Dear design office,

We build and sell moulding cells round injection machines of 50 to 230 t clamping force. We need a five-axis servo take-out robot to stand on the machine: one arm takes the product with our suction tools and lays it flat beside the machine, the other removes the runner. We expect to buy 400 a year. It sells in the middle of the market, so cost matters, but our customers' own fitters must be able to service it.

The robot bolts to the top of the fixed platen, on four M20 threads at 250 mm across the machine by 76 mm along it. The mould's centre line passes through the middle of that pattern, and the platen's mould-side edge lies 84.5 mm from it. Both arms must reach 500 mm below the mounting face, and set down at least 1100 mm to one side of the mould's centre. Each needs at least 380 mm of movement along the machine. The product arm carries 3 kg including its tool, the runner arm 1 kg.

The mould may stand open no longer than 1.2 s for a take-out, and the arms must return to a point within 0.1 mm. Neither arm may drop when the power fails.

Many halls have low crane rails, so nothing may stand more than 1.0 m above the platen. Overall length is limited to 2.6 m, width to 1.45 m at any position, and mass to 330 kg.

There is a single-phase 220 V supply, good for 3.05 kW of motors, and air at 6 bar. The halls are warm and dry. The robot must speak with the moulding machine after Euromap 12, and it works behind the cell's interlocked fence.

Please tell us which of these points you can meet, and where you see weak spots.

Kind regards,
Purchasing, moulding cells

# The design

**Deep reach under a low ceiling**

The awkward pair is 500 mm down and 1.0 m up. A raised tool has to hang about 210 mm above the platen, so the lift stroke is at least 710 mm. The guide that holds the arm reaches 565 mm above the platen. A one-piece arm must still be in that guide when it is down. Allowing 10 mm of spare rail and 62 mm for end fittings, its top would rise to 565 + 10 + 710 + 62 = 1347 mm. Two stages come to 992 mm, which passes with 8 mm left and no room for a deeper mould. I take three stages of 270 mm each. They give 810 mm of stroke, and the top stands at 907 mm.

One motor drives each arm. An open belt pulls stage one, and a toothed loop on stage one pulls stage two twice as fast. A second loop on stage two pulls stage three at three times the belt's speed. A 750 W motor at 3000 rpm through 9:1 and a 40-tooth, 5 mm pulley gives 1.11 m/s at the belt, so 3.33 m/s at the tool. Its rated pull is 2.39 × 9 × 0.95 / 0.0318 = 640 N, with three times that at peak.

I estimate the stages at 6.5, 5 and 6.5 kg, the last with its 3 kg load. Holding them takes (6.5 + 2 × 5 + 3 × 6.5) × 9.81 = 353 N. Accelerating the tool at 30 m/s² adds (6.5 + 4 × 5 + 9 × 6.5) × 10 = 850 N, so the peak is about 1200 N before the rotor's own inertia. The motor has 1920 N.

Each lift motor has a spring-applied brake. It must hold 353 × 0.0318 / 9 = 1.25 N m at the motor. A brake can't help if a belt parts: the stages it carries then fall to the end of their travel, where buffers are meant to stop stage one and a block under each front rail to keep the next stage on its rail. Stage one lands with 353 × 0.27 = 95 J, or 9.5 kN on average over the buffer's 10 mm of squeeze; buffers, end plates and blocks are still to be worked out for that. That fall could injure a fitter who reaches beneath. So each arm has a locking pin, a 10 mm bar that the fitter pushes through all three raised stages from the front and screws into the slide. Stage one has round holes for it. The other two have slots with 3.5 mm of play each way, as their height depends on how the belts are set. If the open belt parts, stage one lays 353 N on the pin 30 mm from the slide. That is 10.6 N m, or 200 MPa in the M10 thread. If the loop on stage one parts, the last stage lays (5 / 2 + 6.5) × 9.81 = 88 N on the pin 170 mm from the slide, which makes 15 N m and 280 MPa; an 8 mm pin would see twice as much. The jolt comes on top, and a sudden load alone doubles these stresses, past the yield point of C45. So a pin that has caught a stage must be replaced, and whether it holds at all must be calculated and tested before release. A holder on the traverse beam keeps both pins, and they must be back in it before the drives are switched on.

The stages are aluminium extrusions, with 11 mm walls under the rails and 6 mm at the sides. Each runs on one size 20 rail and two blocks. That keeps the arm narrow, but a single rail is less stiff than a pair.

**Two arms on one cantilever**

The arms have to pass the platen edge, so the crosswise beam overhangs the traverse beam. If each arm had its own 380 mm of travel, the robot would be about 1.6 m wide. I let the ranges overlap instead: each arm has 430 mm, and they may approach to 133 mm between centres. At full reach the outermost point is the bend of the product arm's drag chain, and the width is 1.29 m.

Two belts would need two lanes and four anchors along this beam. One module 2 rack serves both slides, each with its own 32-tooth pinion and 400 W motor. The pull is 1.27 × 9 × 0.95 / 0.032 = 340 N. For about 40 kg of slide and arm that is 8.5 m/s². A shim behind each motor deck sets the pinion's backlash.

With both arms out and at rest, the estimated moment over the traverse rails is (48 × 0.47 + 40 × 0.60 + 42 × 0.83) × 9.81 = 800 N m. The rails are 116 mm apart. I put four of the six carriage blocks close under the crosswise beam, where two on each rail share the couple. That is 800 / 0.116 / 2 = 3.4 kN each, plus about 0.3 kN of weight, against a rating of 26.5 kN. The 80 × 140 × 6 box sees about 9 MPa at its foot. It is held by six M10 screws and two dowels, so it goes back to the same place after service.

**Setting down 1.2 m to the side**

The traverse is 1300 mm. The tool starts 60 mm past the mould's centre, which leaves 1240 mm to the side. The crosswise beam, slides and carriage weigh about 180 kg, so 640 N gives 3.6 m/s² continuously and the peak pull 10.7 m/s².

An endless belt from a fixed motor would need twice the length of belt. I clamp an open belt at both ends of the beam and let the carriage's pulley climb along it between two idlers. These are 60 mm across, the least diameter for bending a steel-corded belt backwards. Both anchors are slotted for their screws, and the far one has a jack screw for tensioning.

At the far end the 160 × 100 × 8 traverse beam sees about 1.3 kN m where its saddle ends, or 11 MPa. Twist matters more: 800 N m over 0.75 m turns the box by about 0.6 mrad, which lowers the product arm by some 0.5 mm. The sag repeats, so it can be taught out, but a set-down height taught near the pedestal won't hold at the far end.

The total moment on the foot is about 3.1 kN m along the beam and 0.8 kN m across it. At rest the worst M20 carries 3100 / (2 × 0.275) + 800 / (2 × 0.12), about 9 kN. Stopping both arms at 30 m/s² adds about 0.9 and 0.5 kN m, which makes it 13 kN, still small beside its preload.

**Turning the product, gripping the runner**

Laying the product flat needs only two positions, so air does it and not a sixth servo. A 32 mm cylinder with a lever of 25 mm gives 804 mm² × 0.6 MPa × 0.025 m = 12 N m where the tool plate stands upright. A 3 kg tool with its centre 157 mm from the pivot needs 4.6 N m at rest, but 19 N m while the arm accelerates upward at 30 m/s². With such a tool the controller therefore keeps the upward acceleration below 15 m/s². That still takes 11.7 N m, and about 12 with the tool plate, which leaves nothing for a drop in air pressure: such tools need a larger cylinder. The runner gripper has a 20 mm cylinder in line with the grip, which closes a sliding jaw with 188 N.

**What rides on the carriage**

If the cabinet stood on the floor, the cables of five motors and all switches would run through the long chain. With the controller on the carriage, that chain carries six cables and the air main. The price is moving mass, and a hood that reaches past the end of the beam. Two short chains serve the slides. From there an upright chain goes up the product arm and a corrugated conduit up the runner arm.

All cabinet cables enter through a bulkhead on its floor. The hood is notched over it and lifts off with the wiring in place. For Euromap 12, a relay board passes the signals, and two force-guided relays in series release mould closing.

**Making 400 a year**

Pedestal and beams are laser-cut S235 plate and box section, welded; castings would need patterns and still need machining. The foot's sole and the seats for rails and rack are machined after welding, because welding pulls them out of line. The carriage plate and the upright slide plates start at 20 mm and are faced on both sides to 15, so that the guide blocks sit flat. The belts' brackets are milled aluminium, and most covers are bent sheet. The hood is vacuum-formed in flame-retardant ABS, which suits a large shell at this number. The 800 end caps a year are injection moulded. Motors, reducers, guides, belts, rack, chains, valves and the controller are bought.

Each telescope is built on the bench, with its endless loops laid round the pulleys before the forks are pinned. The slides then run onto the crosswise rails from the free end. Motor decks, lift drives and belts follow, then wiring, then covers. The traverse motor and its pulley lift out on their own plate.

**Against the brief**

- Reach down: met, 600 mm at the tool's centre and 564 mm at the gripper.
- Set-down to the side: met, 1240 mm.
- Movement along the machine: met, 430 mm each, though the arms can't both use all of it independently.
- Payload of 3 kg and 1 kg: the motors have the force, but the flip cylinder holds a 3 kg tool that sits far out only with the gentler ramp and without reserve, so it must grow; the lift belts, which pull up to 1200 N from the motor and 670 N in the loops, and the arms' single rails are to be tested.
- Mould-open time: to be tested. I reckon 0.32 s each way, 0.15 s for each of two 50 mm crosswise moves and 0.1 s to grip, about 1.05 s, or 1.17 s with the gentler ramp.
- Return within 0.1 mm: to be tested. The pinions start with 0.12 mm of backlash, so shimming or approach from one side decides it.
- No drop without power: brakes fitted; holding to be tested.
- Height 907 mm, length 2.31 m, width 1.29 m, mass 295 kg: met.
- Supply: met, 3 × 750 + 2 × 400 = 3050 W at 220 V, with air at 6 bar.
- Euromap 12: provided for; to be tested on a machine.
- Cost: not costed.
- Mounting: met, holes for M20 at 250 × 76 mm, and the foot ends 2 mm short of the platen's edge.
- Warm halls: the cabinet has vents and its controller a fan, but its heat balance has yet to be drawn up.
- Service by your fitters: eased by screwed units and, once they are proven, locking pins; to be tried on the first robot.

Three more weak spots remain. With the tool plate flipped, it can touch the runner arm's last stage at 131 mm between centres, and the buffer between the slides is met at 132, so the controller's limit at 133 has to hold. If the runner arm hangs about 50 mm lower, the flipped plate meets the gripper's air fitting already at 141 mm, and the bend of the tube in that fitting at 166 mm, so the controller keeps the arms at least 175 mm apart while the plate isn't upright. That counts for the bare plate; a tool or product that reaches past its edge needs as much more. Belts and pinions are partly open and rely on your fence. The reducers' permitted side load from belt tension still has to be confirmed with their supplier.

design.py (build123d, millimetres) builds the pieces and their assembly, and ends with product, the parts list, where each made piece names the folder of its shop programs. Its other words: bodies: what moves as one, the first standing still; joins: how the copies of a body hold; joints: a tree, each at 0 in the pose drawn; loops: pins that close a linkage; couples: gears, screws, belts and cables; cables: drawn only; order: each copy with the way it comes from, and how far; show: about six seconds of the product at work; stands: false if it is held, hung or bolted down; mounted: what a wall, door or bench holds; slings: cloth or cord fast to two bodies; edge: stands at a table's edge; yearly: how many are made in a year; spec: the ratings, loads, sizes and flows of such a product; drives: what moves each axis; tools: tool points with their payload. Part 1 of 5:

FILE: design.py
"""Five-axis servo take-out robot for injection moulding machines, with two three-stage arms."""
import math
from collections import defaultdict
from contextlib import contextmanager
from functools import cache

from build123d import *

# x runs along the traverse, y along the crosswise beam, z up from the underside of the foot.
# Arm and slide pieces have y = 0 on the arm's centre; v is the distance from there away from the other arm.

# Screws, ISO 4762 and ISO 7380. All go in with medium-strength threadlocker (a nylon patch where they hold ABS), which is no piece
PITCH = {3: 0.5, 4: 0.7, 5: 0.8, 6: 1, 8: 1.25, 10: 1.5, 12: 1, 16: 1.5}  # the fine threads of inductive switches and idler axles
CLEAR = {3: 3.4, 4: 4.5, 5: 5.5, 6: 6.6, 8: 9, 10: 11}
CAP_HEAD = {3: 5.5, 4: 7, 5: 8.5, 6: 10, 8: 13, 10: 16}
COUNTERBORE = {4: 8, 5: 9.5, 6: 11}
BUTTON_HEAD = {3: (5.7, 1.65), 4: (7.6, 2.2), 5: (9.5, 2.75), 6: (10.5, 3.3), 8: (14, 4.4)}
CLINCH_HOLE, CLINCH_BODY = {4: 5.4, 5: 6.4}, {4: 7.9, 5: 8.7}  # self-clinching nuts
KEY = {3: 2.5, 4: 3, 5: 4, 6: 5, 8: 6, 10: 8}
LEAD_IN = 0.5  # the chamfer at the mouth of a fitted bore

# Profile rails: width, height, waist, screw, hole, counterbore and its depth
RAIL = {20: (20, 17.5, 14.6, 5, 6, 9.5, 8.5), 25: (23, 22, 16.6, 6, 7, 11, 9)}
# Their blocks: height, gap under it, width, length, steel length, hole pitch along and across, thread depth
BLOCK = {20: (30, 4.6, 44, 77.5, 50.5, 36, 32, 6), 25: (40, 5.5, 48, 84, 58, 35, 35, 8)}
RAIL_PITCH = 60
# Flat bars, welded on the beams and then milled, seat the rails and the rack: the bar's width and thickness, the seat's height, the shoulder's width
SEAT = {20: (25, 8, 4, 4), 25: (30, 10, 5, 5)}
SHOULDER_H = 3

# HTD 5M belts and pulleys
BELT_PITCH, BELT_BACK, BELT_LAND, BELT_TOOTH = 5, 1.2, 0.6, 2
DRIVE_BELT_W, LOOP_BELT_W = 20, 15
DRIVE_TEETH, RETURN_TEETH = 40, 20
DRIVE_R, RETURN_R = (n * BELT_PITCH / math.tau for n in (DRIVE_TEETH, RETURN_TEETH))
PULLEY_Z = (-48, -8)  # below the reducer's face: the two ends of the drive pulley's hub, on a key DIN 6885 6 x 6 x 28
IDLER_D, IDLER_L, IDLER_STAND = 60, 24, 7  # the least diameter for the back of a steel-corded belt
BEARING, IDLER_SEAT, IDLER_BORE = (17, 35, 10), 34.98, 31  # 6003, and its N7 seat
AXLE_STUD, AXLE_HEX, AXLE_STEP, AXLE_END = (16, 14, 2.5), 30, 21, 2.6  # the stud's thread, length and relief
CIRCLIP = (16.2, 1, 1.1)  # DIN 471 17: groove, thickness, groove's width
IDLER_R = IDLER_D / 2 + BELT_BACK
BELT_OFF = IDLER_STAND + IDLER_L / 2  # the middle of a drive belt from the plate that carries its drive
CLAMP_T = 7
DRIVE_CLAMP, DRIVE_CLAMP_HOLES = (35, 34), (24, 26)  # along and across the belt
LOOP_CLAMP, LOOP_CLAMP_HOLES = (30, 32), (20, 23)

# Servo gear motors: frame, reducer length, pilot, bolt circle, bolt, shaft, its length, key width, key height over the axis
FRAME = {80: (80, 95, 60, 70, 6, 20, 40, 6, 12.5), 60: (60, 105, 40, 52, 5, 14, 35, 5, 9)}
MOTOR = {"Traverse": (80, 92, 52, 62), "Lift": (80, 160, 36, 76), "Cross": (60, 106, 32, 58)}  # frame, body, encoder cap length and width
RATIO = 9
PILOT_SEAT, SHAFT_HOLE = 4.5, 44  # under a frame 80 reducer
PLATE_T = 15  # carriage plate, slide plates and decks
PLATE_STOCK = 20  # the plates that carry guide blocks, before they are faced on both sides

# Pedestal
FOOT, FOOT_T = (300, 165, 18), 20  # the plate before its sole is faced
FOOT_BOLTS = [(x, y) for x in (-125, 125) for y in (-38, 38)]  # for M20 into the fixed platen, with room for a 30 mm socket
CHEEK_T, CHEEK_Y = 8, 67
SADDLE_X, SADDLE_W, SADDLE_Z = (-765, 160), 160, 169
KNEE, NOSE = (-185, 84), (-740, 146)
WEB_X, BELLY_L = (-96, 88), 530
KNEE_WEB_X = -200  # the belly ends here, which leaves the rear bolts open up to the saddle

# Traverse beam
BEAM_X, BEAM_W, BEAM_H, BEAM_WALL, BEAM_R = (-1690, 300), 160, 100, 8, 12  # EN 10210
BEAM_Z = SADDLE_Z + 10
BEAM_TOP = BEAM_Z + BEAM_H
RAIL_Z = BEAM_TOP + SEAT[25][2]
TRAVERSE = 1300
TRAVERSE_RAIL_X, TRAVERSE_RAIL_L, TRAVERSE_RAIL_Y = -690, 1840, 58
BELT_Y, BELT_Z = 30, RAIL_Z + BLOCK[25][0] - BELT_OFF
ANCHOR_X, ANCHOR = (-1645, 275), (50, 36, 57)
ANCHOR_Y = BELT_Y - BELT_BACK - ANCHOR[1] / 2
ANCHOR_BOLTS, ANCHOR_STEP, BUFFER_Z = (-9, 9), (12.2, 5), 328  # the step's half length and depth
ANCHOR_PANEL = (40, 14, 2)  # sunk in its side
ANCHOR_PLAY = 4  # each way in its slots, to tension the belt
JACK_POST_X, JACK_POST_T, JACK_POST_H = -1682, 12, 48
CAP_L, CAP_SLEEVE, CAP_WALL, CAP_RAKE, CAP_SEAM_Z, CAP_BAND = 130, 32, 2.8, 30, 250, 48
CAP_SCREWS = [(-8, y) for y in (-56, 56)]
TRAY_X, TRAY_Y, TRAY_Z, TRAY_LIP, TRAY_BACK = (-1540, -552), -206, 169.5, 188, 245
TRAY_SCREWS = [(x, 233) for x in (-1371, -1000, -629)]
BOX_X, BOX_TOP = (-770, -550), 270
BOX_SCREWS = [(x, 181) for x in (-725, -585)]
TRAY_EARTH, BOX_EARTH = (-640, -188), (-190, 247)
# No plug fits another's socket: shell, place, contacts
SOCKETS = {"Mains": (22, (-188, 205), 3, 90), "Gate": (22, (-161, 247), 4, 210), "Conveyor": (22, (-125, 247), 7, 330),
           "Interface": (34, (-151, 205), 26, 90), "Pendant": (34, (-110, 205), 14, 270)}
SOCKET_HOLES = {22: 22, 34: 31}
AIR_SLOT = ((-98, 240), (-98, 256))
GUTTER_X, GUTTER_Y, GUTTER_Z = (-385, -15), -112, (186, 212, 245)
GUTTER_SCREWS = [(x, 230) for x in (-340, -60)]
REGULATOR, REGULATOR_T, REGULATOR_PORT = (205, -128, 200), 3, (26.5, -30)
REGULATOR_SCREWS = [(REGULATOR[0] + x, 228) for x in (-17, 17)]
FLAG_X, FLAG_Y, FLAG_Z = -60, 93, 286
FLAG_SCREWS = [(FLAG_X + x, 255) for x in (-12, 12)]
# The arms' locking pins are kept here while the robot works
PIN_HOLDER_X, PIN_HOLDER_T, PIN_HOLDER_Z = (-145, -115), 24, (206, 252)
PIN_HOLDER_SCREWS, PARKED_PINS = [(x, 229) for x in (-137, -123)], [(BEAM_W / 2 + PIN_HOLDER_T / 2, z) for z in (216, 242)]

# Carriage
CARRIAGE_X, CARRIAGE_Y = (-297, 227), (-131, 104)
CARRIAGE_Z = RAIL_Z + BLOCK[25][0]
CARRIAGE_TOP = CARRIAGE_Z + PLATE_T
TRAVERSE_BLOCKS = [(x, y) for y in (-TRAVERSE_RAIL_Y, TRAVERSE_RAIL_Y) for x in (-250, -164, 165)]  # two pairs share the crosswise beam's moment
TRAVERSE_DRIVE = (55, -10)
TRAVERSE_IDLERS = [(TRAVERSE_DRIVE[0] + x, BELT_Y - IDLER_R) for x in (-66, 66)]
# Gear motor and pulley stand on a drive plate that lifts out of a window in the carriage plate
WINDOW_X, WINDOW_Y, LEDGE, LEDGE_T, DRIVE_PLAY = (13, 97), (-54, 34), 16, 6, 0.5
DRIVE_PLATE_SCREWS = [(TRAVERSE_DRIVE[0] + x, y) for x in (-30, 30) for y in (WINDOW_Y[0] - LEDGE / 2, WINDOW_Y[1] + LEDGE / 2)]
FLOOR_T, FLOOR_X = 3, 120
FLOOR_TOP = CARRIAGE_TOP + FLOOR_T
FLOOR_SCREWS = [(130, -50), (216, -120), (130, 22), (130, 60), (-200, -120), (-40, -120)]
HOOD_Z, HOOD_Y, HOOD_WALL, HOOD_DRAFT, HOOD_R = 343, (-215, 141), 2.5, 3, 20
HOOD_SIDE = [(108, HOOD_Z), (490, HOOD_Z), (477, 592), (245, 620), (170, 565)]
HOOD_BAND, HOOD_BAND_Z, HOOD_SINK = (-150, 45), 455, 6
LEAN = math.tan(math.radians(HOOD_DRAFT))
PANEL = [(-222, 352), (322, 352), (221, 525), (-183, 410)]  # the raised panel across side cover and hood
SIDE_COVER = [(-245, HOOD_Z), (106, HOOD_Z), (159, 532), (-208, 430), (-243, 388)]
VENT_W, VENT_LEAN, VENT_Z = 4, 0.68, 369
SIDE_VENTS = [(-162 + 35.4 * k, VENT_Z, top) for k, top in enumerate((395, 409, 422, 435, 447, 459, 473, 410))]  # foot x, foot z, top z
HOOD_VENTS = [(124 + 34.5 * k, VENT_Z, top) for k, top in enumerate((505, 478, 449, 421, 393))] + [(154, 459, 488)]
END_VENTS = [((y, 470), (y, 555)) for y in (-182, -164, -112, -93, -32, -13, 78, 97)] + [((y, 374), (y + 45, 438)) for y in range(-172, 70, 26)]
END_VENTS += [((-176, 424), (-167, 438)), ((96, 374), (106, 388))]
ROOF_VENTS = [((192, y), (222, y)) for y in (-188, -172, -108, -89, -34, -15, 68, 87)]
COVER_SCREW_Z = 359
HOOD_SCREWS, SIDE_SCREWS, END_SCREWS = (138, 297, 457), (-201, -66, 68), (-150, 80)
DRIVE_COVER_X, DRIVE_COVER_Y, DRIVE_COVER_TOP, DRIVE_COVER_T = (-170, 155), (-140, 27), 530, 2
DRIVE_COVER_SCREWS = [(x, -153) for x in (-130, -35, 60)]
# Cabinet units: middle x, y and length, width, height
CABINET = {"Controller": (390, -35, 150, 270, 195), "Power supply": (265, 30, 42, 160, 97), "Breaker": (265, -154, 70, 36, 82),
           "Contactor": (265, -94, 70, 36, 85), "Mains filter": (165, 70, 52, 76, 40), "Braking resistor": (222, 30, 30, 165, 60), "Safety relay": (178, -27, 45, 76, 111)}
BOARD, BOARD_AT, BOARD_HOLES, BOARD_STAND = (76, 116, 1.6), (185, -142), (40, 106), 12
# The board's plugs: supply, relay coils, signals to the controller, brakes, contacts for the machine, signals from the machine
BOARD_PLUGS = {"J1": (33, 44), "J2": (33, 14), "J6": (33, -30), "J3": (-33, 42), "J4": (-33, 8), "J5": (-33, -32)}
# All cables enter the cabinet through a bulkhead on its floor; the hood is notched over it, and lifts off with the wiring in place
BULKHEAD_Y, BULKHEAD_H, BULKHEAD_T, BULKHEAD_FOOT, BULKHEAD_GAP = (-199, -61), 110, 2, 160, 1
BULKHEAD_SCREWS = [(153, y) for y in (-188, -100)]
ENTRY_Y, ENTRY_H, ENTRY_T, ENTRY_ROWS, HOOD_NOTCH_Z = (-190, -70), (28, 98), 6, (48, 63, 78), 440  # heights run up the bulkhead's slope
ENTRY_SCREWS = [(y, h) for y in (-165, -95) for h in (33, 93)]
EARTH_STUD, LUG, EAR_T, PACKER_T = (300, -192), (8.5, 1.7, 16, 4.8), 3.5, 6  # a lug's width, thickness, reach and barrel

# Crosswise beam
CROSS_X, CROSS_Y, CROSS_Z, CROSS_WALL, CROSS_R = (-259, -179), (-100, 1012), (350, 490), 6, 10
CROSS_RAIL_X, RACK_Z = CROSS_X[1] + SEAT[20][2], CROSS_Z[1] + SEAT[20][2]
CROSS_FOOT, CROSS_FOOT_T = (-289, -151, -100, 100), 12  # the plate before it is faced
CROSS_FOOT_SCREWS = [(x, y) for x in (-276, -164) for y in (-86, 0, 86)]
CROSS_DOWELS, DOWEL_HOLE, DOWEL_PLAY = [(-164, -43), (-164, 43)], 8.02, 1  # the second stands in a slot
BEAM_END_T, HAND_HOLE, BEAM_COVER_T = 4, (50, 110), 1.5  # the loom is drawn in through the two ends
BEAM_COVER_SCREWS = [(sum(CROSS_X) / 2 + x, sum(CROSS_Z) / 2) for x in (-31, 31)]
CROSS_RAIL_Y, CROSS_RAIL_L, CROSS_RAIL_Z = 505, 950, (390, 466)
MODULE, PINION_TEETH, RACK_TEETH = 2, 32, 159
PINION_R, BACKLASH = MODULE * PINION_TEETH / 2, 0.12
PINION_Z = (-44, -24, -16)  # below the reducer's face: the two sides of the teeth and the end of the hub
RACK_X, RACK_W, RACK_H = -204, 20, 20  # pitch line
RACK_SEAT_AT, RACK_SEAT_L = (RACK_X - MODULE + RACK_W / 2, 500), 960
RACK_SCREWS = [(RACK_X + 11, 62.5 + 125 * k) for k in range(8)]
CABLE_IN, CABLE_OUT, CABLE_IN_D, CABLE_OUT_D = (-48, 424), [(320, 440), (672, 440)], 50, 40  # the cables run inside the beam
STOP_Y, STOP_Z, STOP_HOLES, STOP_REACH = (13, 1002), 428, (-18, 18), 41
TROUGH_Y, TROUGH_X, TROUGH_Z = (-60, 1012), -333, 374
TROUGH_SCREWS = [(y, 396) for y in (-30, 290, 650, 980)]
FASCIA_X, FASCIA_Z = -350, (340.5, 390, 492)
FASCIA_POSTS = [(y, 480) for y in (354, 573)]
FASCIA_SCREWS, SHORT_SPACER_L = [(-238, y) for y in (150, 550, 950)], 8
DISPLAYS, BUZZER = [(363 + 59 * k, 447) for k in range(4)], (205, 445)
AIR_UNITS = {"Valve island": (-296, 460, 62, 130, 52), "Vacuum ejector": (-296, 570, 56, 18, 48)}
EJECTOR_STEP = 52

# Slides
RUNNER, PRODUCT = -1, 1
ARM_Y = {RUNNER: 226, PRODUCT: 719}
CROSS_RANGE = {RUNNER: (0, 430), PRODUCT: (-360, 70)}
SLIDE_X = CROSS_RAIL_X + BLOCK[20][0]
SLIDE_FACE = SLIDE_X + PLATE_T
SLIDE_V, SLIDE_Z = (-25, 186), (344, 646)
CROSS_BLOCKS = [(v, z) for z in CROSS_RAIL_Z for v in (50, 145)]
ARM_BLOCKS = (386, 526)
DECK_X, DECK_Z = -375, 524
DECK_TOP = DECK_Z + PLATE_T
DECK_SCREWS = (110, 141, 172)
SHIM_T = 1  # between deck and slide plate, picked in steps of 0.05 to set each pinion's backlash
DECK_BED_Z, DECK_TONGUE = 529.9, (27, 210)  # the runner chain ends on a tongue of its deck, and its cables lie in a bed under the motor
CROSS_DRIVE = (RACK_X - PINION_R, 35)
LIFT_DRIVE = (126, 592)
LIFT_BELT_X, LIFT_BELT_V = SLIDE_FACE + BELT_OFF, 41
LIFT_IDLERS = (423, 537)
# The first stage's end plates meet a buffer on each edge of the slide plate 2 mm past the stroke, and may squeeze it by 10
LIFT_BUFFER, LIFT_BUFFER_Z = (25, 30, 8, 12), (SLIDE_Z[0], 595)
SWITCHES = [(48, 357), (170, 428)]  # arm up and crosswise home
COVER_X, COVER_V, COVER_Z, COVER_T = (-376.5, -150), (-26.5, 187.5), (524, 656, 692), 1.5
COVER_RIDGE = (-251, -7, 167)  # where the flat of the roof begins in x, and its two edges in v
COVER_CABLE_WAY = 35  # the motor's window runs this far down the roof's slope, clear of its two cables
PULLEY_COVER_X, PULLEY_COVER_Z, PULLEY_COVER_T, PULLEY_COVER_SCREWS = 103, (533, 658), 3, (582, 632)
HANGER_SCREWS, SPACER_L = [(x, z) for z in (545, 646) for x in (24, 94)], 12
BUFFER, BUFFER_POST = (20, 15, 6, 9), 67  # diameter, height, stud and its length

# Telescopes
STAGE_TRAVEL = 270
STAGE_D, STAGE_WALL, STAGE_SIDE = 40, 11, 6
STAGE_X = [SLIDE_FACE + BLOCK[20][0] + k * (STAGE_D + BLOCK[20][0]) for k in range(3)]
STAGE_W, STAGE_Z = (64, 48, 48), ((312, 897), (260, 855), (335, 744))
ARM_RAIL_L, ARM_RAIL_Z = 530, (580, 625, 555)  # on the back of stage one, on its front, on the front of stage two
STAGE_BLOCKS = {1: (691, 811), 2: (615, 705)}
END_T, JACK_GAP = 10, 7
CATCH, CATCH_SCREWS = (44, 16), (-8, 8)  # under each front rail: it catches the next stage if that stage's belt parts
LOOP_X, LOOP_V = (-36, -10), (76, 42)  # the first loop lies outward, the second toward the traverse beam
FORK, FORK_SLOT, FORK_AXIS, FORK_SCREWS = (24, 32, 44), 20, 34, (-6.5, 6.5)
LIFT_ANCHOR, LIFT_ANCHOR_FOOT, LIFT_ANCHOR_CLAMP, LIFT_ANCHOR_SCREWS = (34, 12, 52), (7, 16), 34, (-9, 9)
CLAMP_Z = {"slide": 428, "first": 395, "second": 753, "third": 705}
# The locking pin: diameter, thread's length and reach; its place on the slide, its ways through the stages, and how far the slots run up and down
LOCK_PIN, LOCK_AT, LOCK_PLAY = (10, 12, 245), (16, 456), 3
LOCK_WAYS = [(-LOCK_AT[0], LOCK_AT[1]), LOCK_AT]  # on both sides, so that the stages suit either arm
RUN_BACK = RETURN_R + BELT_BACK + 0.05  # from the middle of a loop to the faces that its runs are clamped on
BRACKET_SCREWS, FIRST_BRACKET_X, THIRD_BRACKET_X, SECOND_BRACKET = (-8, 8), -66, 46, (12, 28)
SLIDE_BRACKET_V, SLIDE_BRACKET_X = (108, 148), -92  # its foot, and the underside of its bridge over the idler
SLIDE_BRACKET_SCREWS = [(v, z) for v in (116, 140) for z in BRACKET_SCREWS]
GUARD_V, GUARD_X, PRODUCT_GUARD_V, RUNNER_GUARD_X = 96, -35, 62, 35
GUARD_WINDOW = (-8, 14, 520, 570)
PIN_D, CYLINDER_PIN_D, PIN_GRIP = 8, 10, 32
E_CLIP = {PIN_D: (6, 12, 0.7), CYLINDER_PIN_D: (8, 16, 1)}  # DIN 6799: groove, outside, thickness
GUIDE_SCREWS, DUCT_SCREWS = ([(74.5, z) for z in heights] for heights in ((615, 705), (525, 575)))
CONDUIT_SCREWS = [(0, z) for z in (660, 705)]
CONDUIT_D, CONDUIT_ENDS, CONDUIT_TOP = 28, ((82, -164, 368), (104, -8, 752)), 885
CONDUIT_FEED = [(10, 420), (24, 372), (38, 354), (56, 347), (69, 346), (80, 350), (85, 361), (85, 374)]  # the tubes' way into the conduit, above the carriage plate
FLIP_AT, CRANK, CYLINDER_Z = (-22, 250), 25, 488
ROD_END_L, ROD_NUT = 43, (10, 16, 5)  # the nut locks the rod end where the tool plate stands square: thread, hexagon, height
FLIP_BUSH, FLIP_PLAY = (15, 1, 7.5), 0.02  # the flange's diameter and thickness, and the whole length; play at each side
TOOL_Y, TOOL, TOOL_Z, TOOL_SCREWS = 25, (90, 10, 90), 210, (200, 240)
CHEEK_X = (STAGE_X[2] + 4, STAGE_X[2] + 28)
CLEVIS_FOOT, CLEVIS_SCREWS, CLEVIS_SLOT, CLEVIS_NOTCH = 6, (CYLINDER_Z + 22, CYLINDER_Z + 34), 16.2, (65.5, CYLINDER_Z + 19)
DUCT_Z = (CLEVIS_NOTCH[1] + 3, 598)
DUCT_INLET_X, DUCT_INLET_Z = (81, 116), 555  # the duct's floor is broken out where the tubes come in from behind the chain guide
# The rod pushes on the middle of the jaw's face, and the jaw slides on two hardened pins
GRIP_Z, GRIP_TIP, GRIP_X, GRIP_OPEN, GRIP_W, GRIP_HOLES = 246, 226, (29, 39, 87, 95), 22, 42, 22
GUIDE_Z, GUIDE_PIN_L, GUIDE_BUSH_L, JAW_W, JAW_GROOVES = (284, 307), 65, 20, 16, (-4.5, -1.5, 1.5, 4.5)
GUIDE_PIN_D, GUIDE_SEAT = 7.98, 7.95  # 8 f7, the shaft of an ISO 3547 bush, and its H7 press seat in the frame

# Push-in fittings: port, tube, thread with its pitch and length, hexagon and its height, body, height, grams
FITTINGS = {"Gripper fitting": ("M5", 4, 5, 0.8, 4, 10, 4, 9.8, 16.7, 8), "Flip fitting": ("G1/8", 4, 9.73, 0.907, 6, 13, 5, 9.8, 16.7, 13),
            "Vacuum fitting": ("M5", 6, 5, 0.8, 4, 12, 4, 11.8, 19, 11), "Main fitting": ("G1/4", 8, 13.16, 1.337, 7, 16, 5.5, 13.8, 21, 22)}
FLIP_PORTS, FLIP_SWITCHES, FLIP_R, GRIP_PORTS, GRIP_HALF = (-27, -129), (-55, -105), 18.5, (7, 55), 17.75
TOOL_PORTS = [(STAGE_X[2] + 50, TOOL_Z + z) for z in (-22, 0, 22)]  # two for vacuum and one for a gripper on the tool

# Drag chains: pitch, height, width, and the angle at which a link meets its neighbour
CHAIN = {"Wide": (35, 36, 65, 31.5), "Narrow": (32, 28, 50, 34)}
CHAIN_LIFT, CHAIN_TONGUE, CHAIN_TONGUE_T = 0.6, 24, 3.6  # the links, which lie in their trays, are drawn CHAIN_LIFT above them
TRAVERSE_CHAIN_Y, CROSS_CHAIN_X = -158, -297
# What the traverse chain carries: diameter, and place beside and above its middle in the tray
LANES = {"mains": (10, -19, 0), "interface": (11, -7, 0), "pendant": (8, 5, 0), "air": (8, 17, 0), "earth": (4, -13, -9), "gate": (5, -2, -9), "conveyor": (5, 8, -9)}
CORD_GRIP_X, CORD_GRIP = -678, (16, 78, 30)  # inside the junction box
CORD_GRIP_SCREWS = [(CORD_GRIP_X, TRAVERSE_CHAIN_Y + y) for y in (-33, 33)]

X, Y, Z = Vector(1, 0, 0), Vector(0, 1, 0), Vector(0, 0, 1)
CUT = Mode.SUBTRACT


def across(axis, at):
    return {"X": Plane.YZ.offset(at), "Y": Plane.XZ.offset(-at), "Z": Plane.XY.offset(at)}[axis]


def outline(plane, corners):
    """A sketch through corners (u, v), or (u, v, radius) where they are round."""
    with BuildSketch(plane) as sketch:
        Polygon(*[c[:2] for c in corners], align=None)
        for u, v, radius in (c for c in corners if len(c) > 2):
            fillet(sketch.vertices().sort_by_distance((u, v, 0))[0], radius)
    return sketch.sketch


def rect(u0, u1, v0, v1, radius=0):
    return [(u, v, radius) if radius else (u, v) for u, v in ((u0, v0), (u1, v0), (u1, v1), (u0, v1))]


def grid(du, dv, u=0, v=0):
    return [(u + a * du / 2, v + b * dv / 2) for a in (-1, 1) for b in (-1, 1)]


def prism(axis, start, end, corners, mode=Mode.ADD):
    """Extrudes an outline along X (corners in y, z), Y (x, z) or Z (x, y)."""
    extrude(outline(across(axis, start), corners), amount=end - start, dir={"X": X, "Y": Y, "Z": Z}[axis], mode=mode)


def block(x0, x1, y0, y1, z0, z1, mode=Mode.ADD):
    prism("Z", z0, z1, rect(x0, x1, y0, y1), mode)


def rounds(points, way, d, length, mode=Mode.ADD):
    add([Solid.make_cylinder(d / 2, length, Plane(p, z_dir=way)) for p in points], mode=mode)


def turned(profile, mode=Mode.ADD):
    """Revolves a profile (r, z) about z."""
    revolve(outline(Plane.XZ, profile), Axis.Z, mode=mode)


def holes(points, way, d, depth):
    rounds(points, way, d, depth, CUT)


def lead_in(points, way, d):
    add([Solid.make_cone(d / 2 + LEAD_IN, d / 2, LEAD_IN, Plane(p, z_dir=way)) for p in points], mode=CUT)


def fitted(points, way, d, depth, both=False):
    """Reamed or bored holes, with a lead-in at the mouth, or at both ends."""
    holes(points, way, d, depth)
    lead_in(points, way, d)
    if both:
        lead_in([Vector(p) + way * depth for p in points], -way, d)


def counterbored(points, way, size, depth, sink):
    holes(points, way, CLEAR[size], depth)
    holes(points, way, COUNTERBORE[size], sink)


def tapped(points, way, size, depth):
    """Blind threads, with the tap drill's hole and point beneath them."""
    core, deep = round(size - PITCH[size] + 0.01, 1), depth + 2.5 * PITCH[size]
    holes(points, way, size, depth)
    holes(points, way, core, deep)
    add([Solid.make_cone(core / 2, 0, 0.3 * core, Plane(Vector(p) + way * deep, z_dir=way)) for p in points], mode=CUT)


def slots(axis, start, end, lines, width):
    with BuildSketch(across(axis, start)) as sketch:
        for a, b in lines:
            SlotCenterPoint(((a[0] + b[0]) / 2, (a[1] + b[1]) / 2), b, width)
    extrude(sketch.sketch, amount=end - start, dir={"X": X, "Y": Y, "Z": Z}[axis], mode=CUT)


def on(axis, at, points):
    """Points of a sketch across an axis, in space."""
    return [Vector({"X": (at, p[0], p[1]), "Y": (p[0], at, p[1]), "Z": (p[0], p[1], at)}[axis]) for p in points]


def inset(corners, by):
    """The outline moved inward; corners run anticlockwise."""
    out = []
    for a, b, c in zip(corners[-1:] + corners[:-1], corners, corners[1:] + corners[:1]):
        m, n = (Z.cross(Vector(q[0] - p[0], q[1] - p[1])).normalized() for p, q in ((a, b), (b, c)))
        shift = (m + n) * (by / (1 + m.dot(n)))
        out.append((b[0] + shift.X, b[1] + shift.Y, *(r - by for r in b[2:])))
    return out


def folded(t, inside, *panels, radius=None):
    """Bent sheet from the sharp-cornered panels of one skin. The metal lies toward inside from the first.
    A panel hangs by a bend on the first earlier one whose edge it shares; other shared edges are seams."""
    radius = radius or t
    faces = [Face(Wire.make_polygon(p)) for p in panels]
    normal = faces[0].normal_at()
    metal, bends, trims = [normal * math.copysign(1, normal.dot(inside))], [], [[] for _ in faces]
    for k, child in enumerate(faces[1:], 1):
        for j, parent in enumerate(faces[:k]):
            for mine, theirs in ((e, f) for e in child.edges() for f in parent.edges()):
                start, along = mine @ 0, mine % 0
                span = sorted((theirs @ end - start).dot(along) for end in (0, 1))
                if max((theirs @ end - start).cross(along).length for end in (0, 1)) > 1e-4 or min(span[1], mine.length) - max(span[0], 0) < 1:
                    continue
                into, back = (f.normal_at().cross(along) for f in (child, parent))
                into, back = (d if f.is_inside(e @ 0.5 + d * 0.1) else -d for f, e, d in ((child, mine, into), (parent, theirs, back)))
                angle, hinge = (-back).get_angle(into), (-back).cross(into).normalized()
                half = math.tan(math.radians(angle / 2))
                if len(metal) == k:
                    metal.append(metal[j].rotate(Axis((0, 0, 0), hinge), angle))
                    outer = into.dot(metal[j]) > 0
                    cut = (radius + t * outer) * half
                    bends.append((j, k, start + back * cut, start + into * cut, along, hinge, angle, radius + t if outer else -radius))
                else:
                    cut = t * half + 0.2
                for n, edge, d in ((k, mine, into), (j, theirs, back)):
                    a, b = edge @ 0 - (edge % 0) * 3 * cut, edge @ 1 + (edge % 0) * 3 * cut
                    trims[n].append(Face(Wire.make_polygon([a - d, b - d, b + d * cut, a + d * cut])))
    faces = [max(f.cut(*cuts).faces(), key=lambda g: g.area) if cuts else f for f, cuts in zip(faces, trims)]
    solids = [Solid.extrude(f, m * t) for f, m in zip(faces, metal)]
    for j, k, here, there, along, hinge, angle, centre in bends:
        spans = [[(Vector(v) - p).dot(along) for v in faces[n].vertices() if (Vector(v) - p).cross(along).length < 1e-4] for n, p in ((j, here), (k, there))]
        a, b = here + along * max(map(min, spans)), here + along * min(map(max, spans))
        solids.append(Solid.revolve(Face(Wire.make_polygon([a, b, b + metal[j] * t, a + metal[j] * t])), angle, Axis(here + metal[j] * centre, hinge)))
    add(solids[0].fuse(*solids[1:]).clean())


def channel(axis, start, end, line, base=0):
    """The panels of a bent section that runs along an axis, the base first."""
    panels = [[*on(axis, start, (a, b)), *on(axis, end, (b, a))] for a, b in zip(line, line[1:])]
    return panels[base::-1] + panels[base + 1:]


def rail_holes(length):
    count = int((length - 16) // RAIL_PITCH) + 1
    return [(k - (count - 1) / 2) * RAIL_PITCH for k in range(count)]


def block_holes(size, centres, turn=False):
    along, over = BLOCK[size][5:7]
    return [p for u, v in centres for p in (grid(over, along, u, v) if turn else grid(along, over, u, v))]


def drive_bolts(frame, u=0, v=0):
    side = FRAME[frame][3] / math.sqrt(2)
    return grid(side, side, u, v)


def tongue_holes(size):
    """The two screws of a chain's end link: along the chain from its pin, and across."""
    pitch, _, width, _ = CHAIN[size]
    return [(pitch + CHAIN_TONGUE / 2, side * (width / 2 - 11)) for side in (-1, 1)]


def chain_rise(size, links):
    return CHAIN[size][0] / math.tan(math.pi / 2 / links)


# Each chain: size, first pin, the way it leaves there, the side it curls to, and its links before, in and after the bend
TROUGH_TOP = TROUGH_Z + 2
CHAINS = {
    "traverse chain": ("Wide", Vector(-758, TRAVERSE_CHAIN_Y, TRAY_Z + 2 + CHAIN_LIFT + 18), -X, Z, 9, 8, 21),
    "runner chain": ("Wide", Vector(CROSS_CHAIN_X, ARM_Y[RUNNER] + 5, TROUGH_TOP + CHAIN_LIFT + 18), -Y, Z, 8, 7, 1),
    "product chain": ("Narrow", Vector(CROSS_CHAIN_X, 759, TROUGH_TOP + CHAIN_LIFT + 14), Y, Z, 7, 6, 2),
    "arm chain": ("Narrow", Vector(STAGE_X[2] + STAGE_D / 2, ARM_Y[PRODUCT] + STAGE_W[2] / 2 + 14 + chain_rise("Narrow", 6), 369), Z, -Y, 13, 6, 2),
}


def chain_end(name):
    size, first, way, curl, before, bend, after = CHAINS[name]
    return first + way * (before - after) * CHAIN[size][0] + curl * chain_rise(size, bend)


def chain_screws(name, moving):
    """Where the screws of an end link meet what carries it."""
    size, first, way, curl = CHAINS[name][:4]
    half = CHAIN[size][1] / 2
    face = chain_end(name) + curl * half * (1 if size == "Narrow" else -1) if moving else first - curl * (half + CHAIN_LIFT)
    return [face - way * along + way.cross(curl) * over for along, over in tongue_holes(size)]


def unit_screws(x, y, length, width, _):
    return [(x + side * (length / 2 - 7), y + side * (width / 2 + 5)) for side in (-1, 1)]


# ---------------------------------------------------------------- pedestal and traverse beam

def make_foot():
    with BuildPart() as foot:  # faced after welding
        prism("Z", 0, FOOT[2], rect(-FOOT[0] / 2, FOOT[0] / 2, -FOOT[1] / 2, FOOT[1] / 2, 3))
        holes(on("Z", 0, FOOT_BOLTS), Z, 22, FOOT[2])
    return foot.part


def make_cheek():
    with BuildPart() as cheek:
        prism("Y", 0, CHEEK_T, [(-148, FOOT[2]), (146, FOOT[2]), (120, 141, 30), (154, 163), (154, SADDLE_Z), (-758, SADDLE_Z), (*NOSE, 30), (*KNEE, 30)])
    return cheek.part


def belly_z(x):
    return KNEE[1] + 6 + (x - KNEE[0]) * (NOSE[1] - KNEE[1]) / (NOSE[0] - KNEE[0])


def make_web():
    with BuildPart() as web:
        prism("X", 0, CHEEK_T, rect(-CHEEK_Y, CHEEK_Y, FOOT[2], SADDLE_Z))
    return web.part


BELLY_TILT = math.degrees(math.atan2(NOSE[1] - KNEE[1], KNEE[0] - NOSE[0]))


def make_belly():
    with BuildPart() as belly:
        prism("Z", 0, CHEEK_T, rect(-BELLY_L, 0, -CHEEK_Y, CHEEK_Y))
    return belly.part


def make_knee_web():
    with BuildPart() as web:
        prism("X", KNEE_WEB_X, KNEE_WEB_X + CHEEK_T, rect(-CHEEK_Y, CHEEK_Y, round(belly_z(KNEE_WEB_X)), SADDLE_Z))
        holes([(KNEE_WEB_X, 0, SADDLE_Z - 30)], X, 12, CHEEK_T)  # vents the welded box
    return web.part


def make_saddle():
    with BuildPart() as saddle:
        prism("Z", SADDLE_Z, BEAM_Z, rect(*SADDLE_X, -SADDLE_W / 2, SADDLE_W / 2, 3))
        holes([(0, 0, SADDLE_Z)], Z, 12, BEAM_Z - SADDLE_Z)  # vents the welded box
    return saddle.part


def traverse_rail_screws():
    return [(TRAVERSE_RAIL_X + x, y) for y in (-TRAVERSE_RAIL_Y, TRAVERSE_RAIL_Y) for x in rail_holes(TRAVERSE_RAIL_L)]


def anchor_bolts():
    """The belt draws the near anchor to the end of its slots; the far one stands midway."""
    return [(x + shift, ANCHOR_Y + y) for x, shift in zip(ANCHOR_X, (0, ANCHOR_PLAY)) for y in ANCHOR_BOLTS]


def jack_post_bolts():
    return [(JACK_POST_X, ANCHOR_Y + y) for y in (-12, 12)]


def cap_screws():
    return [(end + way * x, y) for end, way in zip(BEAM_X, (-1, 1)) for x, y in CAP_SCREWS]


def seat(size, start, end, screws):
    """A milled seat along x, with its shoulder toward -y. y = 0 is the middle of what lies on it."""
    (width, _, height, shoulder), edge = SEAT[size], -RAIL[size][0] / 2
    back, top = edge - shoulder, height + SHOULDER_H
    with BuildPart() as bar:
        prism("X", start, end, [(back, 0), (back + width, 0), (back + width, height), (edge, height), (edge, top), (back, top)])
        holes(on("Z", 0, screws), Z, CLEAR[RAIL[size][3]], height)
    return bar.part


def make_traverse_seat():  # in two lengths, each within the mill's travel
    return seat(25, -TRAVERSE_RAIL_L / 2, RAIL_PITCH / 2, [(x, 0) for x in rail_holes(TRAVERSE_RAIL_L) if x <= 0])


def make_short_traverse_seat():
    return seat(25, RAIL_PITCH / 2, TRAVERSE_RAIL_L / 2, [(x, 0) for x in rail_holes(TRAVERSE_RAIL_L) if x > 0])


def make_traverse_beam():
    with BuildPart() as beam:
        section = rect(-BEAM_W / 2, BEAM_W / 2, BEAM_Z, BEAM_TOP, BEAM_R)
        prism("X", *BEAM_X, section)
        prism("X", *BEAM_X, inset(section, BEAM_WALL), CUT)
        holes(on("Z", BEAM_TOP, traverse_rail_screws() + jack_post_bolts()), -Z, 6, BEAM_WALL)
        holes(on("Z", BEAM_TOP, anchor_bolts()), -Z, 8, BEAM_WALL)
        holes(on("Y", -BEAM_W / 2, TRAY_SCREWS + GUTTER_SCREWS + REGULATOR_SCREWS), Y, 5, BEAM_WALL)
        holes(on("Y", BEAM_W / 2, FLAG_SCREWS + PIN_HOLDER_SCREWS), -Y, 5, BEAM_WALL)
        holes(on("Z", BEAM_Z, cap_screws()), Z, 5, BEAM_WALL)
    return beam.part


@cache
def cap_body(wall):
    """The end cap's outside, or with a wall the room in it. x = 0 is the end of the beam."""
    low, high, half = BEAM_Z - CAP_WALL - 0.2 + wall, BEAM_TOP - wall, BEAM_W / 2 + CAP_WALL + 0.2 - wall
    section, draft, tip = rect(-half, half, low, high, 13 - wall), math.tan(math.radians(1)), CAP_L + 6 - wall
    with BuildPart() as body:
        loft([outline(across("X", x), inset(section, x * draft)) for x in (-CAP_SLEEVE, tip + 5)], ruled=True)
        prism("Y", -100, 100, [(tip, BEAM_TOP), (tip - CAP_RAKE, BEAM_Z), (tip - CAP_RAKE - 6, BEAM_Z - 20), (200, BEAM_Z - 20), (200, BEAM_TOP)], CUT)
        fillet(body.faces().sort_by(Axis.X)[-1].edges(), 10.5 - wall)
        for z, up in ((high, 1), (low, -1)):  # the sunk band between the two cheeks
            loft([outline(across("X", x), [(side * (CAP_BAND + wall + 8 * k), z + up * (8 * k - sink)) for side, k in ((-1, 0), (1, 0), (1, 1.5), (-1, 1.5))])
                  for x, sink in ((10, -0.5), (tip + 5, 7.5))], ruled=True, mode=CUT)
        face = Plane((tip - CAP_RAKE / 2, 0, (BEAM_Z + BEAM_TOP) / 2), x_dir=Y, z_dir=(BEAM_H, 0, -CAP_RAKE))
        loft([outline(face.offset(k), rect(-CAP_BAND + 2 - wall - k - 3, CAP_BAND - 2 + wall + k + 3, -70, 70)) for k in (-3, 2)], ruled=True, mode=CUT)
    return body.part


@cache
def cap_outside():
    with BuildPart() as body:
        add(cap_body(0))
        for y in (-16, 16):  # two grooves over the nose
            prism("Y", y - 2, y + 2, [(85, BEAM_TOP - 4.2), (CAP_L + 8, BEAM_TOP - 8.6), (CAP_L + 8, BEAM_TOP), (85, BEAM_TOP)], CUT)
    return body.part


def make_end_cap(drilled=True):
    with BuildPart() as cap:
        add(cap_outside())
        add(cap_body(CAP_WALL), mode=CUT)
        prism("Y", -100, 100, [(-40, CAP_SEAM_Z - 0.6), (-8, CAP_SEAM_Z), (0.3, CAP_SEAM_Z + 16), (0.3, 300), (-40, 300)], CUT)
        if drilled:
            holes(on("Z", BEAM_Z, CAP_SCREWS), -Z, CLEAR[5], 6)
    return cap.part


ANCHOR_SEAT, ANCHOR_SLOTS = BEAM_TOP + ANCHOR[2] - ANCHOR_STEP[1], [((-ANCHOR_PLAY, y), (ANCHOR_PLAY, y)) for y in ANCHOR_BOLTS]


def anchor_panel():
    length, height, _ = ANCHOR_PANEL
    return rect(-length / 2, length / 2, BELT_Z - height / 2, BELT_Z + height / 2, 3.5)


def make_belt_anchor():
    length, width, height = ANCHOR
    with BuildPart() as anchor:
        prism("Z", BEAM_TOP, BEAM_TOP + height, rect(-length / 2, length / 2, -width / 2, width / 2, 2))
        block(-ANCHOR_STEP[0], ANCHOR_STEP[0], -width, width, ANCHOR_SEAT, BEAM_TOP + height, CUT)
        slots("Z", BEAM_TOP, ANCHOR_SEAT, ANCHOR_SLOTS, CLEAR[8])
        prism("Y", -width / 2, ANCHOR_PANEL[2] - width / 2, anchor_panel(), CUT)
        counterbored(on("Y", -width / 2, grid(*DRIVE_CLAMP_HOLES, 0, BELT_Z)), Y, 4, width, 4.2)
        for way in (-1, 1):  # buffer above, jack screw below
            tapped([(way * length / 2, 0, BUFFER_Z)], X * -way, 6, 9.5)
            tapped([(way * length / 2, 0, BELT_Z)], X * -way, 6, 17.5)
    return anchor.part


def make_jack_post():
    with BuildPart() as post:
        prism("X", -JACK_POST_T / 2, JACK_POST_T / 2, rect(-ANCHOR[1] / 2, ANCHOR[1] / 2, BEAM_TOP, BEAM_TOP + JACK_POST_H))
        holes([(-JACK_POST_T / 2, 0, BELT_Z)], X, CLEAR[6], JACK_POST_T)
        holes([(0, y - ANCHOR_Y, BEAM_TOP) for _, y in jack_post_bolts()], Z, CLEAR[6], JACK_POST_H)
    return post.part


def make_chain_tray():
    with BuildPart() as tray:
        folded(2, Z, *channel("X", *TRAY_X, [(-BEAM_W / 2, TRAY_BACK), (-BEAM_W / 2, TRAY_Z), (TRAY_Y, TRAY_Z), (TRAY_Y, TRAY_LIP)], 1))
        holes(on("Y", -BEAM_W / 2, TRAY_SCREWS), -Y, CLEAR[5], 2)
        holes(on("Y", TRAY_Y, BOX_SCREWS), Y, CLINCH_HOLE[4], 2)
        holes(chain_screws("traverse chain", False) + on("Z", TRAY_Z + 2, CORD_GRIP_SCREWS), -Z, CLINCH_HOLE[5], 2)
        holes(on("Z", TRAY_Z, [TRAY_EARTH]), Z, CLEAR[5], 2)
    return tray.part


def socket_screws(name):
    d, place = SOCKETS[name][:2]
    return grid(SOCKET_HOLES[d], SOCKET_HOLES[d], *place)


def make_junction_box():
    (x0, x1), front, back, t = BOX_X, TRAY_Y - 1.5, -BEAM_W / 2 - 2.5, 1.5
    with BuildPart() as box:
        folded(t, -Z, on("Z", BOX_TOP, rect(x0, x1, front, back)), on("Y", front, rect(x0, x1, TRAY_Z, BOX_TOP)),
               on("X", x1, rect(front, back, TRAY_Z, BOX_TOP)), on("X", x0, rect(front, back, TRAY_LIP + 1, BOX_TOP)), radius=4)
        prism("X", x0, x0 + t, rect(TRAVERSE_CHAIN_Y - 38, TRAVERSE_CHAIN_Y + 38, TRAY_Z, 220, 10), CUT)
        holes(on("Y", front, BOX_SCREWS), Y, CLEAR[4], t)
        for name, (d, place, _, _) in SOCKETS.items():
            holes(on("X", x1, [place]), -X, d + 0.5, t)
            holes(on("X", x1, socket_screws(name)), -X, CLEAR[3], t)
        slots("X", x1 - t, x1, [AIR_SLOT], 12)
        holes(on("X", x1, [BOX_EARTH]), -X, CLEAR[5], t)
    return box.part


def make_gutter():
    low, lip, back = GUTTER_Z
    with BuildPart() as gutter:
        folded(2, Z, *channel("X", *GUTTER_X, [(-BEAM_W / 2, back), (-BEAM_W / 2, low), (GUTTER_Y, low), (GUTTER_Y, lip)], 1))
        holes(on("Y", -BEAM_W / 2, GUTTER_SCREWS), -Y, CLEAR[5], 2)
    return gutter.part


def make_regulator_bracket():
    x, y, z = REGULATOR
    with BuildPart() as bracket:
        folded(REGULATOR_T, Z, *channel("X", x - 27, x + 27, [(y - 26, z), (-BEAM_W / 2, z), (-BEAM_W / 2, 240)]))
        holes([REGULATOR], Z, 42.5, REGULATOR_T)
        holes(on("Y", -BEAM_W / 2, REGULATOR_SCREWS), -Y, CLEAR[5], REGULATOR_T)
    return bracket.part


def make_home_flag():
    with BuildPart() as flag:
        folded(2, Y, *channel("X", FLAG_X - 22, FLAG_X + 22, [(BEAM_W / 2, 245), (BEAM_W / 2, FLAG_Z), (FLAG_Y + 9, FLAG_Z)]))
        holes(on("Y", BEAM_W / 2, FLAG_SCREWS), Y, CLEAR[5], 2)
    return flag.part


def make_pin_holder():
    (x0, x1), face = PIN_HOLDER_X, BEAM_W / 2
    with BuildPart() as holder:
        prism("X", x0, x1, rect(face, face + PIN_HOLDER_T, *PIN_HOLDER_Z, 2))
        holes(on("X", x0, PARKED_PINS), X, LOCK_PIN[0], x1 - x0)
        counterbored(on("Y", face + PIN_HOLDER_T, PIN_HOLDER_SCREWS), -Y, 5, PIN_HOLDER_T, 6)
    return holder.part


def make_locking_pin():
    d, stud, reach = LOCK_PIN
    r = d / 2
    with BuildPart() as bar:
        turned([(0, -stud), (r - 0.8, -stud), (r, 0.8 - stud), (r, reach - 0.5), (r - 0.5, reach), (0, reach)])
        holes([(0, -r, reach - 8)], Y, 5.5, d)  # for a hexagon key to turn it with
    return bar.part


# ---------------------------------------------------------------- carriage and cabinet

def reducer_seat(point, way):
    """An H7 seat for the pilot of a frame 80 reducer, and the way for its shaft."""
    fitted([point], way, FRAME[80][2], PILOT_SEAT)
    holes([point], way, SHAFT_HOLE, PLATE_T)


def unit_feet():
    return [p for unit in CABINET.values() for p in unit_screws(*unit)]


def make_drive_plate():
    (x0, x1), (y0, y1), play = WINDOW_X, WINDOW_Y, DRIVE_PLAY
    with BuildPart() as plate:
        prism("Z", CARRIAGE_Z, CARRIAGE_TOP, rect(x0 + play, x1 - play, y0 - LEDGE + play, y1 + LEDGE - play, 7))
        for side in ((y0 - LEDGE, y0 + play), (y1 - play, y1 + LEDGE)):
            block(x0, x1, *side, CARRIAGE_Z, CARRIAGE_TOP - LEDGE_T, CUT)
        reducer_seat((*TRAVERSE_DRIVE, CARRIAGE_TOP), -Z)
        counterbored(on("Z", CARRIAGE_Z, drive_bolts(80, *TRAVERSE_DRIVE)), Z, 6, PLATE_T, 6.5)
        holes(on("Z", CARRIAGE_TOP, DRIVE_PLATE_SCREWS), -Z, CLEAR[6], LEDGE_T)
    return plate.part


def make_carriage_plate():
    sunk = [(x, y) for x, y in unit_feet() + BULKHEAD_SCREWS if x < CARRIAGE_X[1] and CARRIAGE_Y[0] < y < CARRIAGE_Y[1]]  # room for nuts under the cabinet's floor
    with BuildPart() as plate:
        prism("Z", CARRIAGE_Z, CARRIAGE_TOP, rect(*CARRIAGE_X, *CARRIAGE_Y, 6))
        counterbored(on("Z", CARRIAGE_TOP, block_holes(25, TRAVERSE_BLOCKS)), -Z, 6, PLATE_T, 6.5)
        block(*WINDOW_X, *WINDOW_Y, CARRIAGE_Z, CARRIAGE_TOP, CUT)
        prism("Z", CARRIAGE_TOP - LEDGE_T, CARRIAGE_TOP, rect(*WINDOW_X, WINDOW_Y[0] - LEDGE, WINDOW_Y[1] + LEDGE, 7), CUT)
        for size, points in ((11, sunk), (10, CROSS_FOOT_SCREWS), (6, FLOOR_SCREWS + DRIVE_PLATE_SCREWS), (12, [(FLAG_X, FLAG_Y)]), (AXLE_STUD[0], TRAVERSE_IDLERS)):
            holes(on("Z", CARRIAGE_Z, points), Z, size, PLATE_T)
        fitted(on("Z", CARRIAGE_TOP, CROSS_DOWELS), -Z, 7.98, PLATE_T)
    return plate.part


def wall_points(wall, places, depth=0):
    """Screw places on the leaning front, end or back of the covers, so deep under the outside, and the way out."""
    rise = LEAN * (COVER_SCREW_Z - HOOD_Z)
    axis, at, way = {"front": ("Y", HOOD_Y[0] + rise, -Y), "end": ("X", HOOD_SIDE[1][0] - rise, X), "back": ("Y", HOOD_Y[1] - rise, Y)}[wall]
    way = (way + Z * LEAN).normalized()
    return [p - way * depth for p in on(axis, at, [(u, COVER_SCREW_Z) for u in places])], way


COVER_SCREWS = {"front": HOOD_SCREWS + SIDE_SCREWS, "end": END_SCREWS, "back": HOOD_SCREWS[1:]}


def make_cabinet_floor():
    shift = HOOD_WALL + 0.05 - LEAN * (HOOD_Z - CARRIAGE_TOP)
    front, back, end, z, lip = HOOD_Y[0] + shift, HOOD_Y[1] - shift, HOOD_SIDE[1][0] - shift, CARRIAGE_TOP, 27
    lean = LEAN * lip
    with BuildPart() as floor:
        folded(FLOOR_T, Z, on("Z", z, [(-345, front), (end - 18, front), (end - 18, front + 18), (end, front + 18), (end, back - 18), (end - 18, back - 18),
                                       (end - 18, back), (128, back), (128, back - 18), (FLOOR_X, back - 18), (FLOOR_X, -108), (-345, -108)]),
               *[[(a, front, z), (b, front, z), (b, front + lean, z + lip), (a, front + lean, z + lip)] for a, b in ((-228, 100), (124, end - 22))],
               [(end, front + 22, z), (end, back - 22, z), (end - lean, back - 22, z + lip), (end - lean, front + 22, z + lip)],
               [(140, back, z), (end - 22, back, z), (end - 22, back - lean, z + lip), (140, back - lean, z + lip)])
        holes(on("Z", z, FLOOR_SCREWS), Z, CLEAR[6], FLOOR_T)
        holes(on("Z", z, DRIVE_COVER_SCREWS + BULKHEAD_SCREWS + unit_feet()), Z, CLINCH_HOLE[4], FLOOR_T)
        holes(on("Z", z, grid(*BOARD_HOLES, *BOARD_AT)), Z, 4.2, FLOOR_T)
        holes(on("Z", z, [(p.X, p.Y) for p in chain_screws("traverse chain", True)]), Z, CLINCH_HOLE[5], FLOOR_T)
        holes(on("Z", z, [EARTH_STUD]), Z, CLEAR[5], FLOOR_T)
        for wall, places in COVER_SCREWS.items():
            points, way = wall_points(wall, places)
            holes(points, -way, CLINCH_HOLE[4], 8)
    return floor.part


PANEL_FACE = Plane((0, HOOD_Y[0] + 1.3, 366), x_dir=X, z_dir=(0, -1, 0.02))


def raised_panel(wall):
    panel = loft([outline(PANEL_FACE.offset(-wall - depth), inset([(x, z - 366, 14) for x, z in PANEL], wall * 0.41 - depth)) for depth in (0, 9)], ruled=True)
    fillet(panel.faces().sort_by(Axis.Y)[0].edges(), 7 - wall)

def break_seam(face, wall):
    """Chamfers the edge between a face and the hood's slanted side, so that the sheet is not drawn over a sharp corner."""
    (x0, z0), (x1, z1) = HOOD_SIDE[0], HOOD_SIDE[-1]
    slant = Vector(z0 - z1, 0, x1 - x0).normalized()
    corner = Vector(x0, face.origin.Y - face.z_dir.Z / face.z_dir.Y * (z0 - face.origin.Z), z0)
    split(bisect_by=Plane(corner, z_dir=slant + face.z_dir).offset(-2 - wall), keep=Keep.BOTTOM)


@cache
def hood_body(wall):
    """The hood's outside, or with a wall the tool that it is formed on; it runs on below the rim."""
    below, (a, b, c, d, e) = 30, HOOD_SIDE
    side = [(a[0] - below * (e[0] - a[0]) / (e[1] - a[1]), HOOD_Z - below), (b[0] + below * LEAN, HOOD_Z - below), (b[0] - (c[1] - HOOD_Z) * LEAN, c[1]), d, e]
    with BuildPart() as body:
        prism("Y", -260, 180, inset(side, wall))
        prism("X", 50, 550, [(y + way * (wall + LEAN * (z - HOOD_Z)), z) for y, way, z in
                             ((HOOD_Y[0], 1, 300), (HOOD_Y[1], -1, 300), (HOOD_Y[1], -1, 700), (HOOD_Y[0], 1, 700))], Mode.INTERSECT)
        seam = body.edges().filter_by(lambda edge: edge.center().Z > HOOD_Z and edge.center().X < e[0] - 10)
        fillet(body.edges().filter_by(lambda edge: edge.center().Z > HOOD_Z and edge not in seam), HOOD_R - wall)
        with BuildPart(mode=Mode.INTERSECT):  # the sunk band over the roof and down the end
            smooth = [(*p, HOOD_R) for p in side]
            stations = zip((-260, HOOD_BAND[0] - 12 - wall / 3, HOOD_BAND[0] - wall / 3, HOOD_BAND[1] + wall / 3, HOOD_BAND[1] + 12 + wall / 3, 180), (-3, -3, HOOD_SINK, HOOD_SINK, -3, -3))
            loft([outline(across("Y", y), inset(smooth, sink + wall)) for y, sink in stations], ruled=True)
            prism("Y", -260, 180, [(50, 300), (550, 300), (550, HOOD_BAND_Z - 65 - wall * 1.4), (460, HOOD_BAND_Z + 25 - wall * 1.4), (250, 545), (185, 560 - wall * 1.4), (50, 425 - wall * 1.4)])
        for y, way in zip(HOOD_Y, (-1, 1)):
            break_seam(Plane((0, y, HOOD_Z), z_dir=(0, way, LEAN)), wall)
        with BuildPart():
            raised_panel(wall)
            prism("Y", -260, 180, inset(side, wall), Mode.INTERSECT)
            break_seam(PANEL_FACE, wall)
    return body.part


def vent_lines(vents):
    return [((x, z0), (x + VENT_LEAN * (z1 - z0), z1)) for x, z0, z1 in vents]


HOOD_NOTCH = rect(*ENTRY_Y, HOOD_Z - 12, HOOD_NOTCH_Z, 10)
SLANT = Vector(HOOD_SIDE[-1][1] - HOOD_Z, 0, HOOD_SIDE[0][0] - HOOD_SIDE[-1][0]).normalized()  # into the hood, square to its slanted side
BULKHEAD = Plane((HOOD_SIDE[0][0] + (HOOD_WALL + BULKHEAD_GAP + SLANT.Z * (HOOD_Z - FLOOR_TOP)) / SLANT.X, 0, FLOOR_TOP), x_dir=Y, z_dir=SLANT)
# The ways through the cable entry: diameter, y and height. Named ones come from the traverse chain, numbered ones go to the motors, valves and switches
ENTRIES = {name: (LANES[name][0], -175 + 20 * (k % 2), ENTRY_ROWS[k // 2]) for k, name in enumerate(("mains", "interface", "earth", "pendant", "gate", "conveyor"))}
ENTRIES |= {k: (d, -130 + 9.6 * (k // 3), ENTRY_ROWS[k % 3]) for k, d in enumerate((7, 6, 7, 6, 4, 7, 6, 7, 6, 4, 4, 4, 4, 6, 5, 7, 6))}


def on_bulkhead(points, depth=0):
    return [BULKHEAD.from_local_coords((y, height, depth)) for y, height in points]


def make_bulkhead():
    (y0, y1), x, t = BULKHEAD_Y, BULKHEAD.origin.X, BULKHEAD_T
    with BuildPart() as sheet:
        folded(t, Z, on("Z", FLOOR_TOP, [(x, y0), (BULKHEAD_FOOT, y0), (BULKHEAD_FOOT, y1 - 28), (BULKHEAD_FOOT - 20, y1), (x, y1)]), on_bulkhead(rect(y0, y1, 0, BULKHEAD_H)))
        extrude(outline(BULKHEAD, rect(ENTRY_Y[0] + 6, ENTRY_Y[1] - 6, ENTRY_H[0] + 12, ENTRY_H[1] - 12, 4)), amount=t, dir=SLANT, mode=CUT)
        holes(on_bulkhead(ENTRY_SCREWS), SLANT, CLEAR[4], t)
        holes(on("Z", FLOOR_TOP, BULKHEAD_SCREWS), Z, CLEAR[4], t)
    return sheet.part
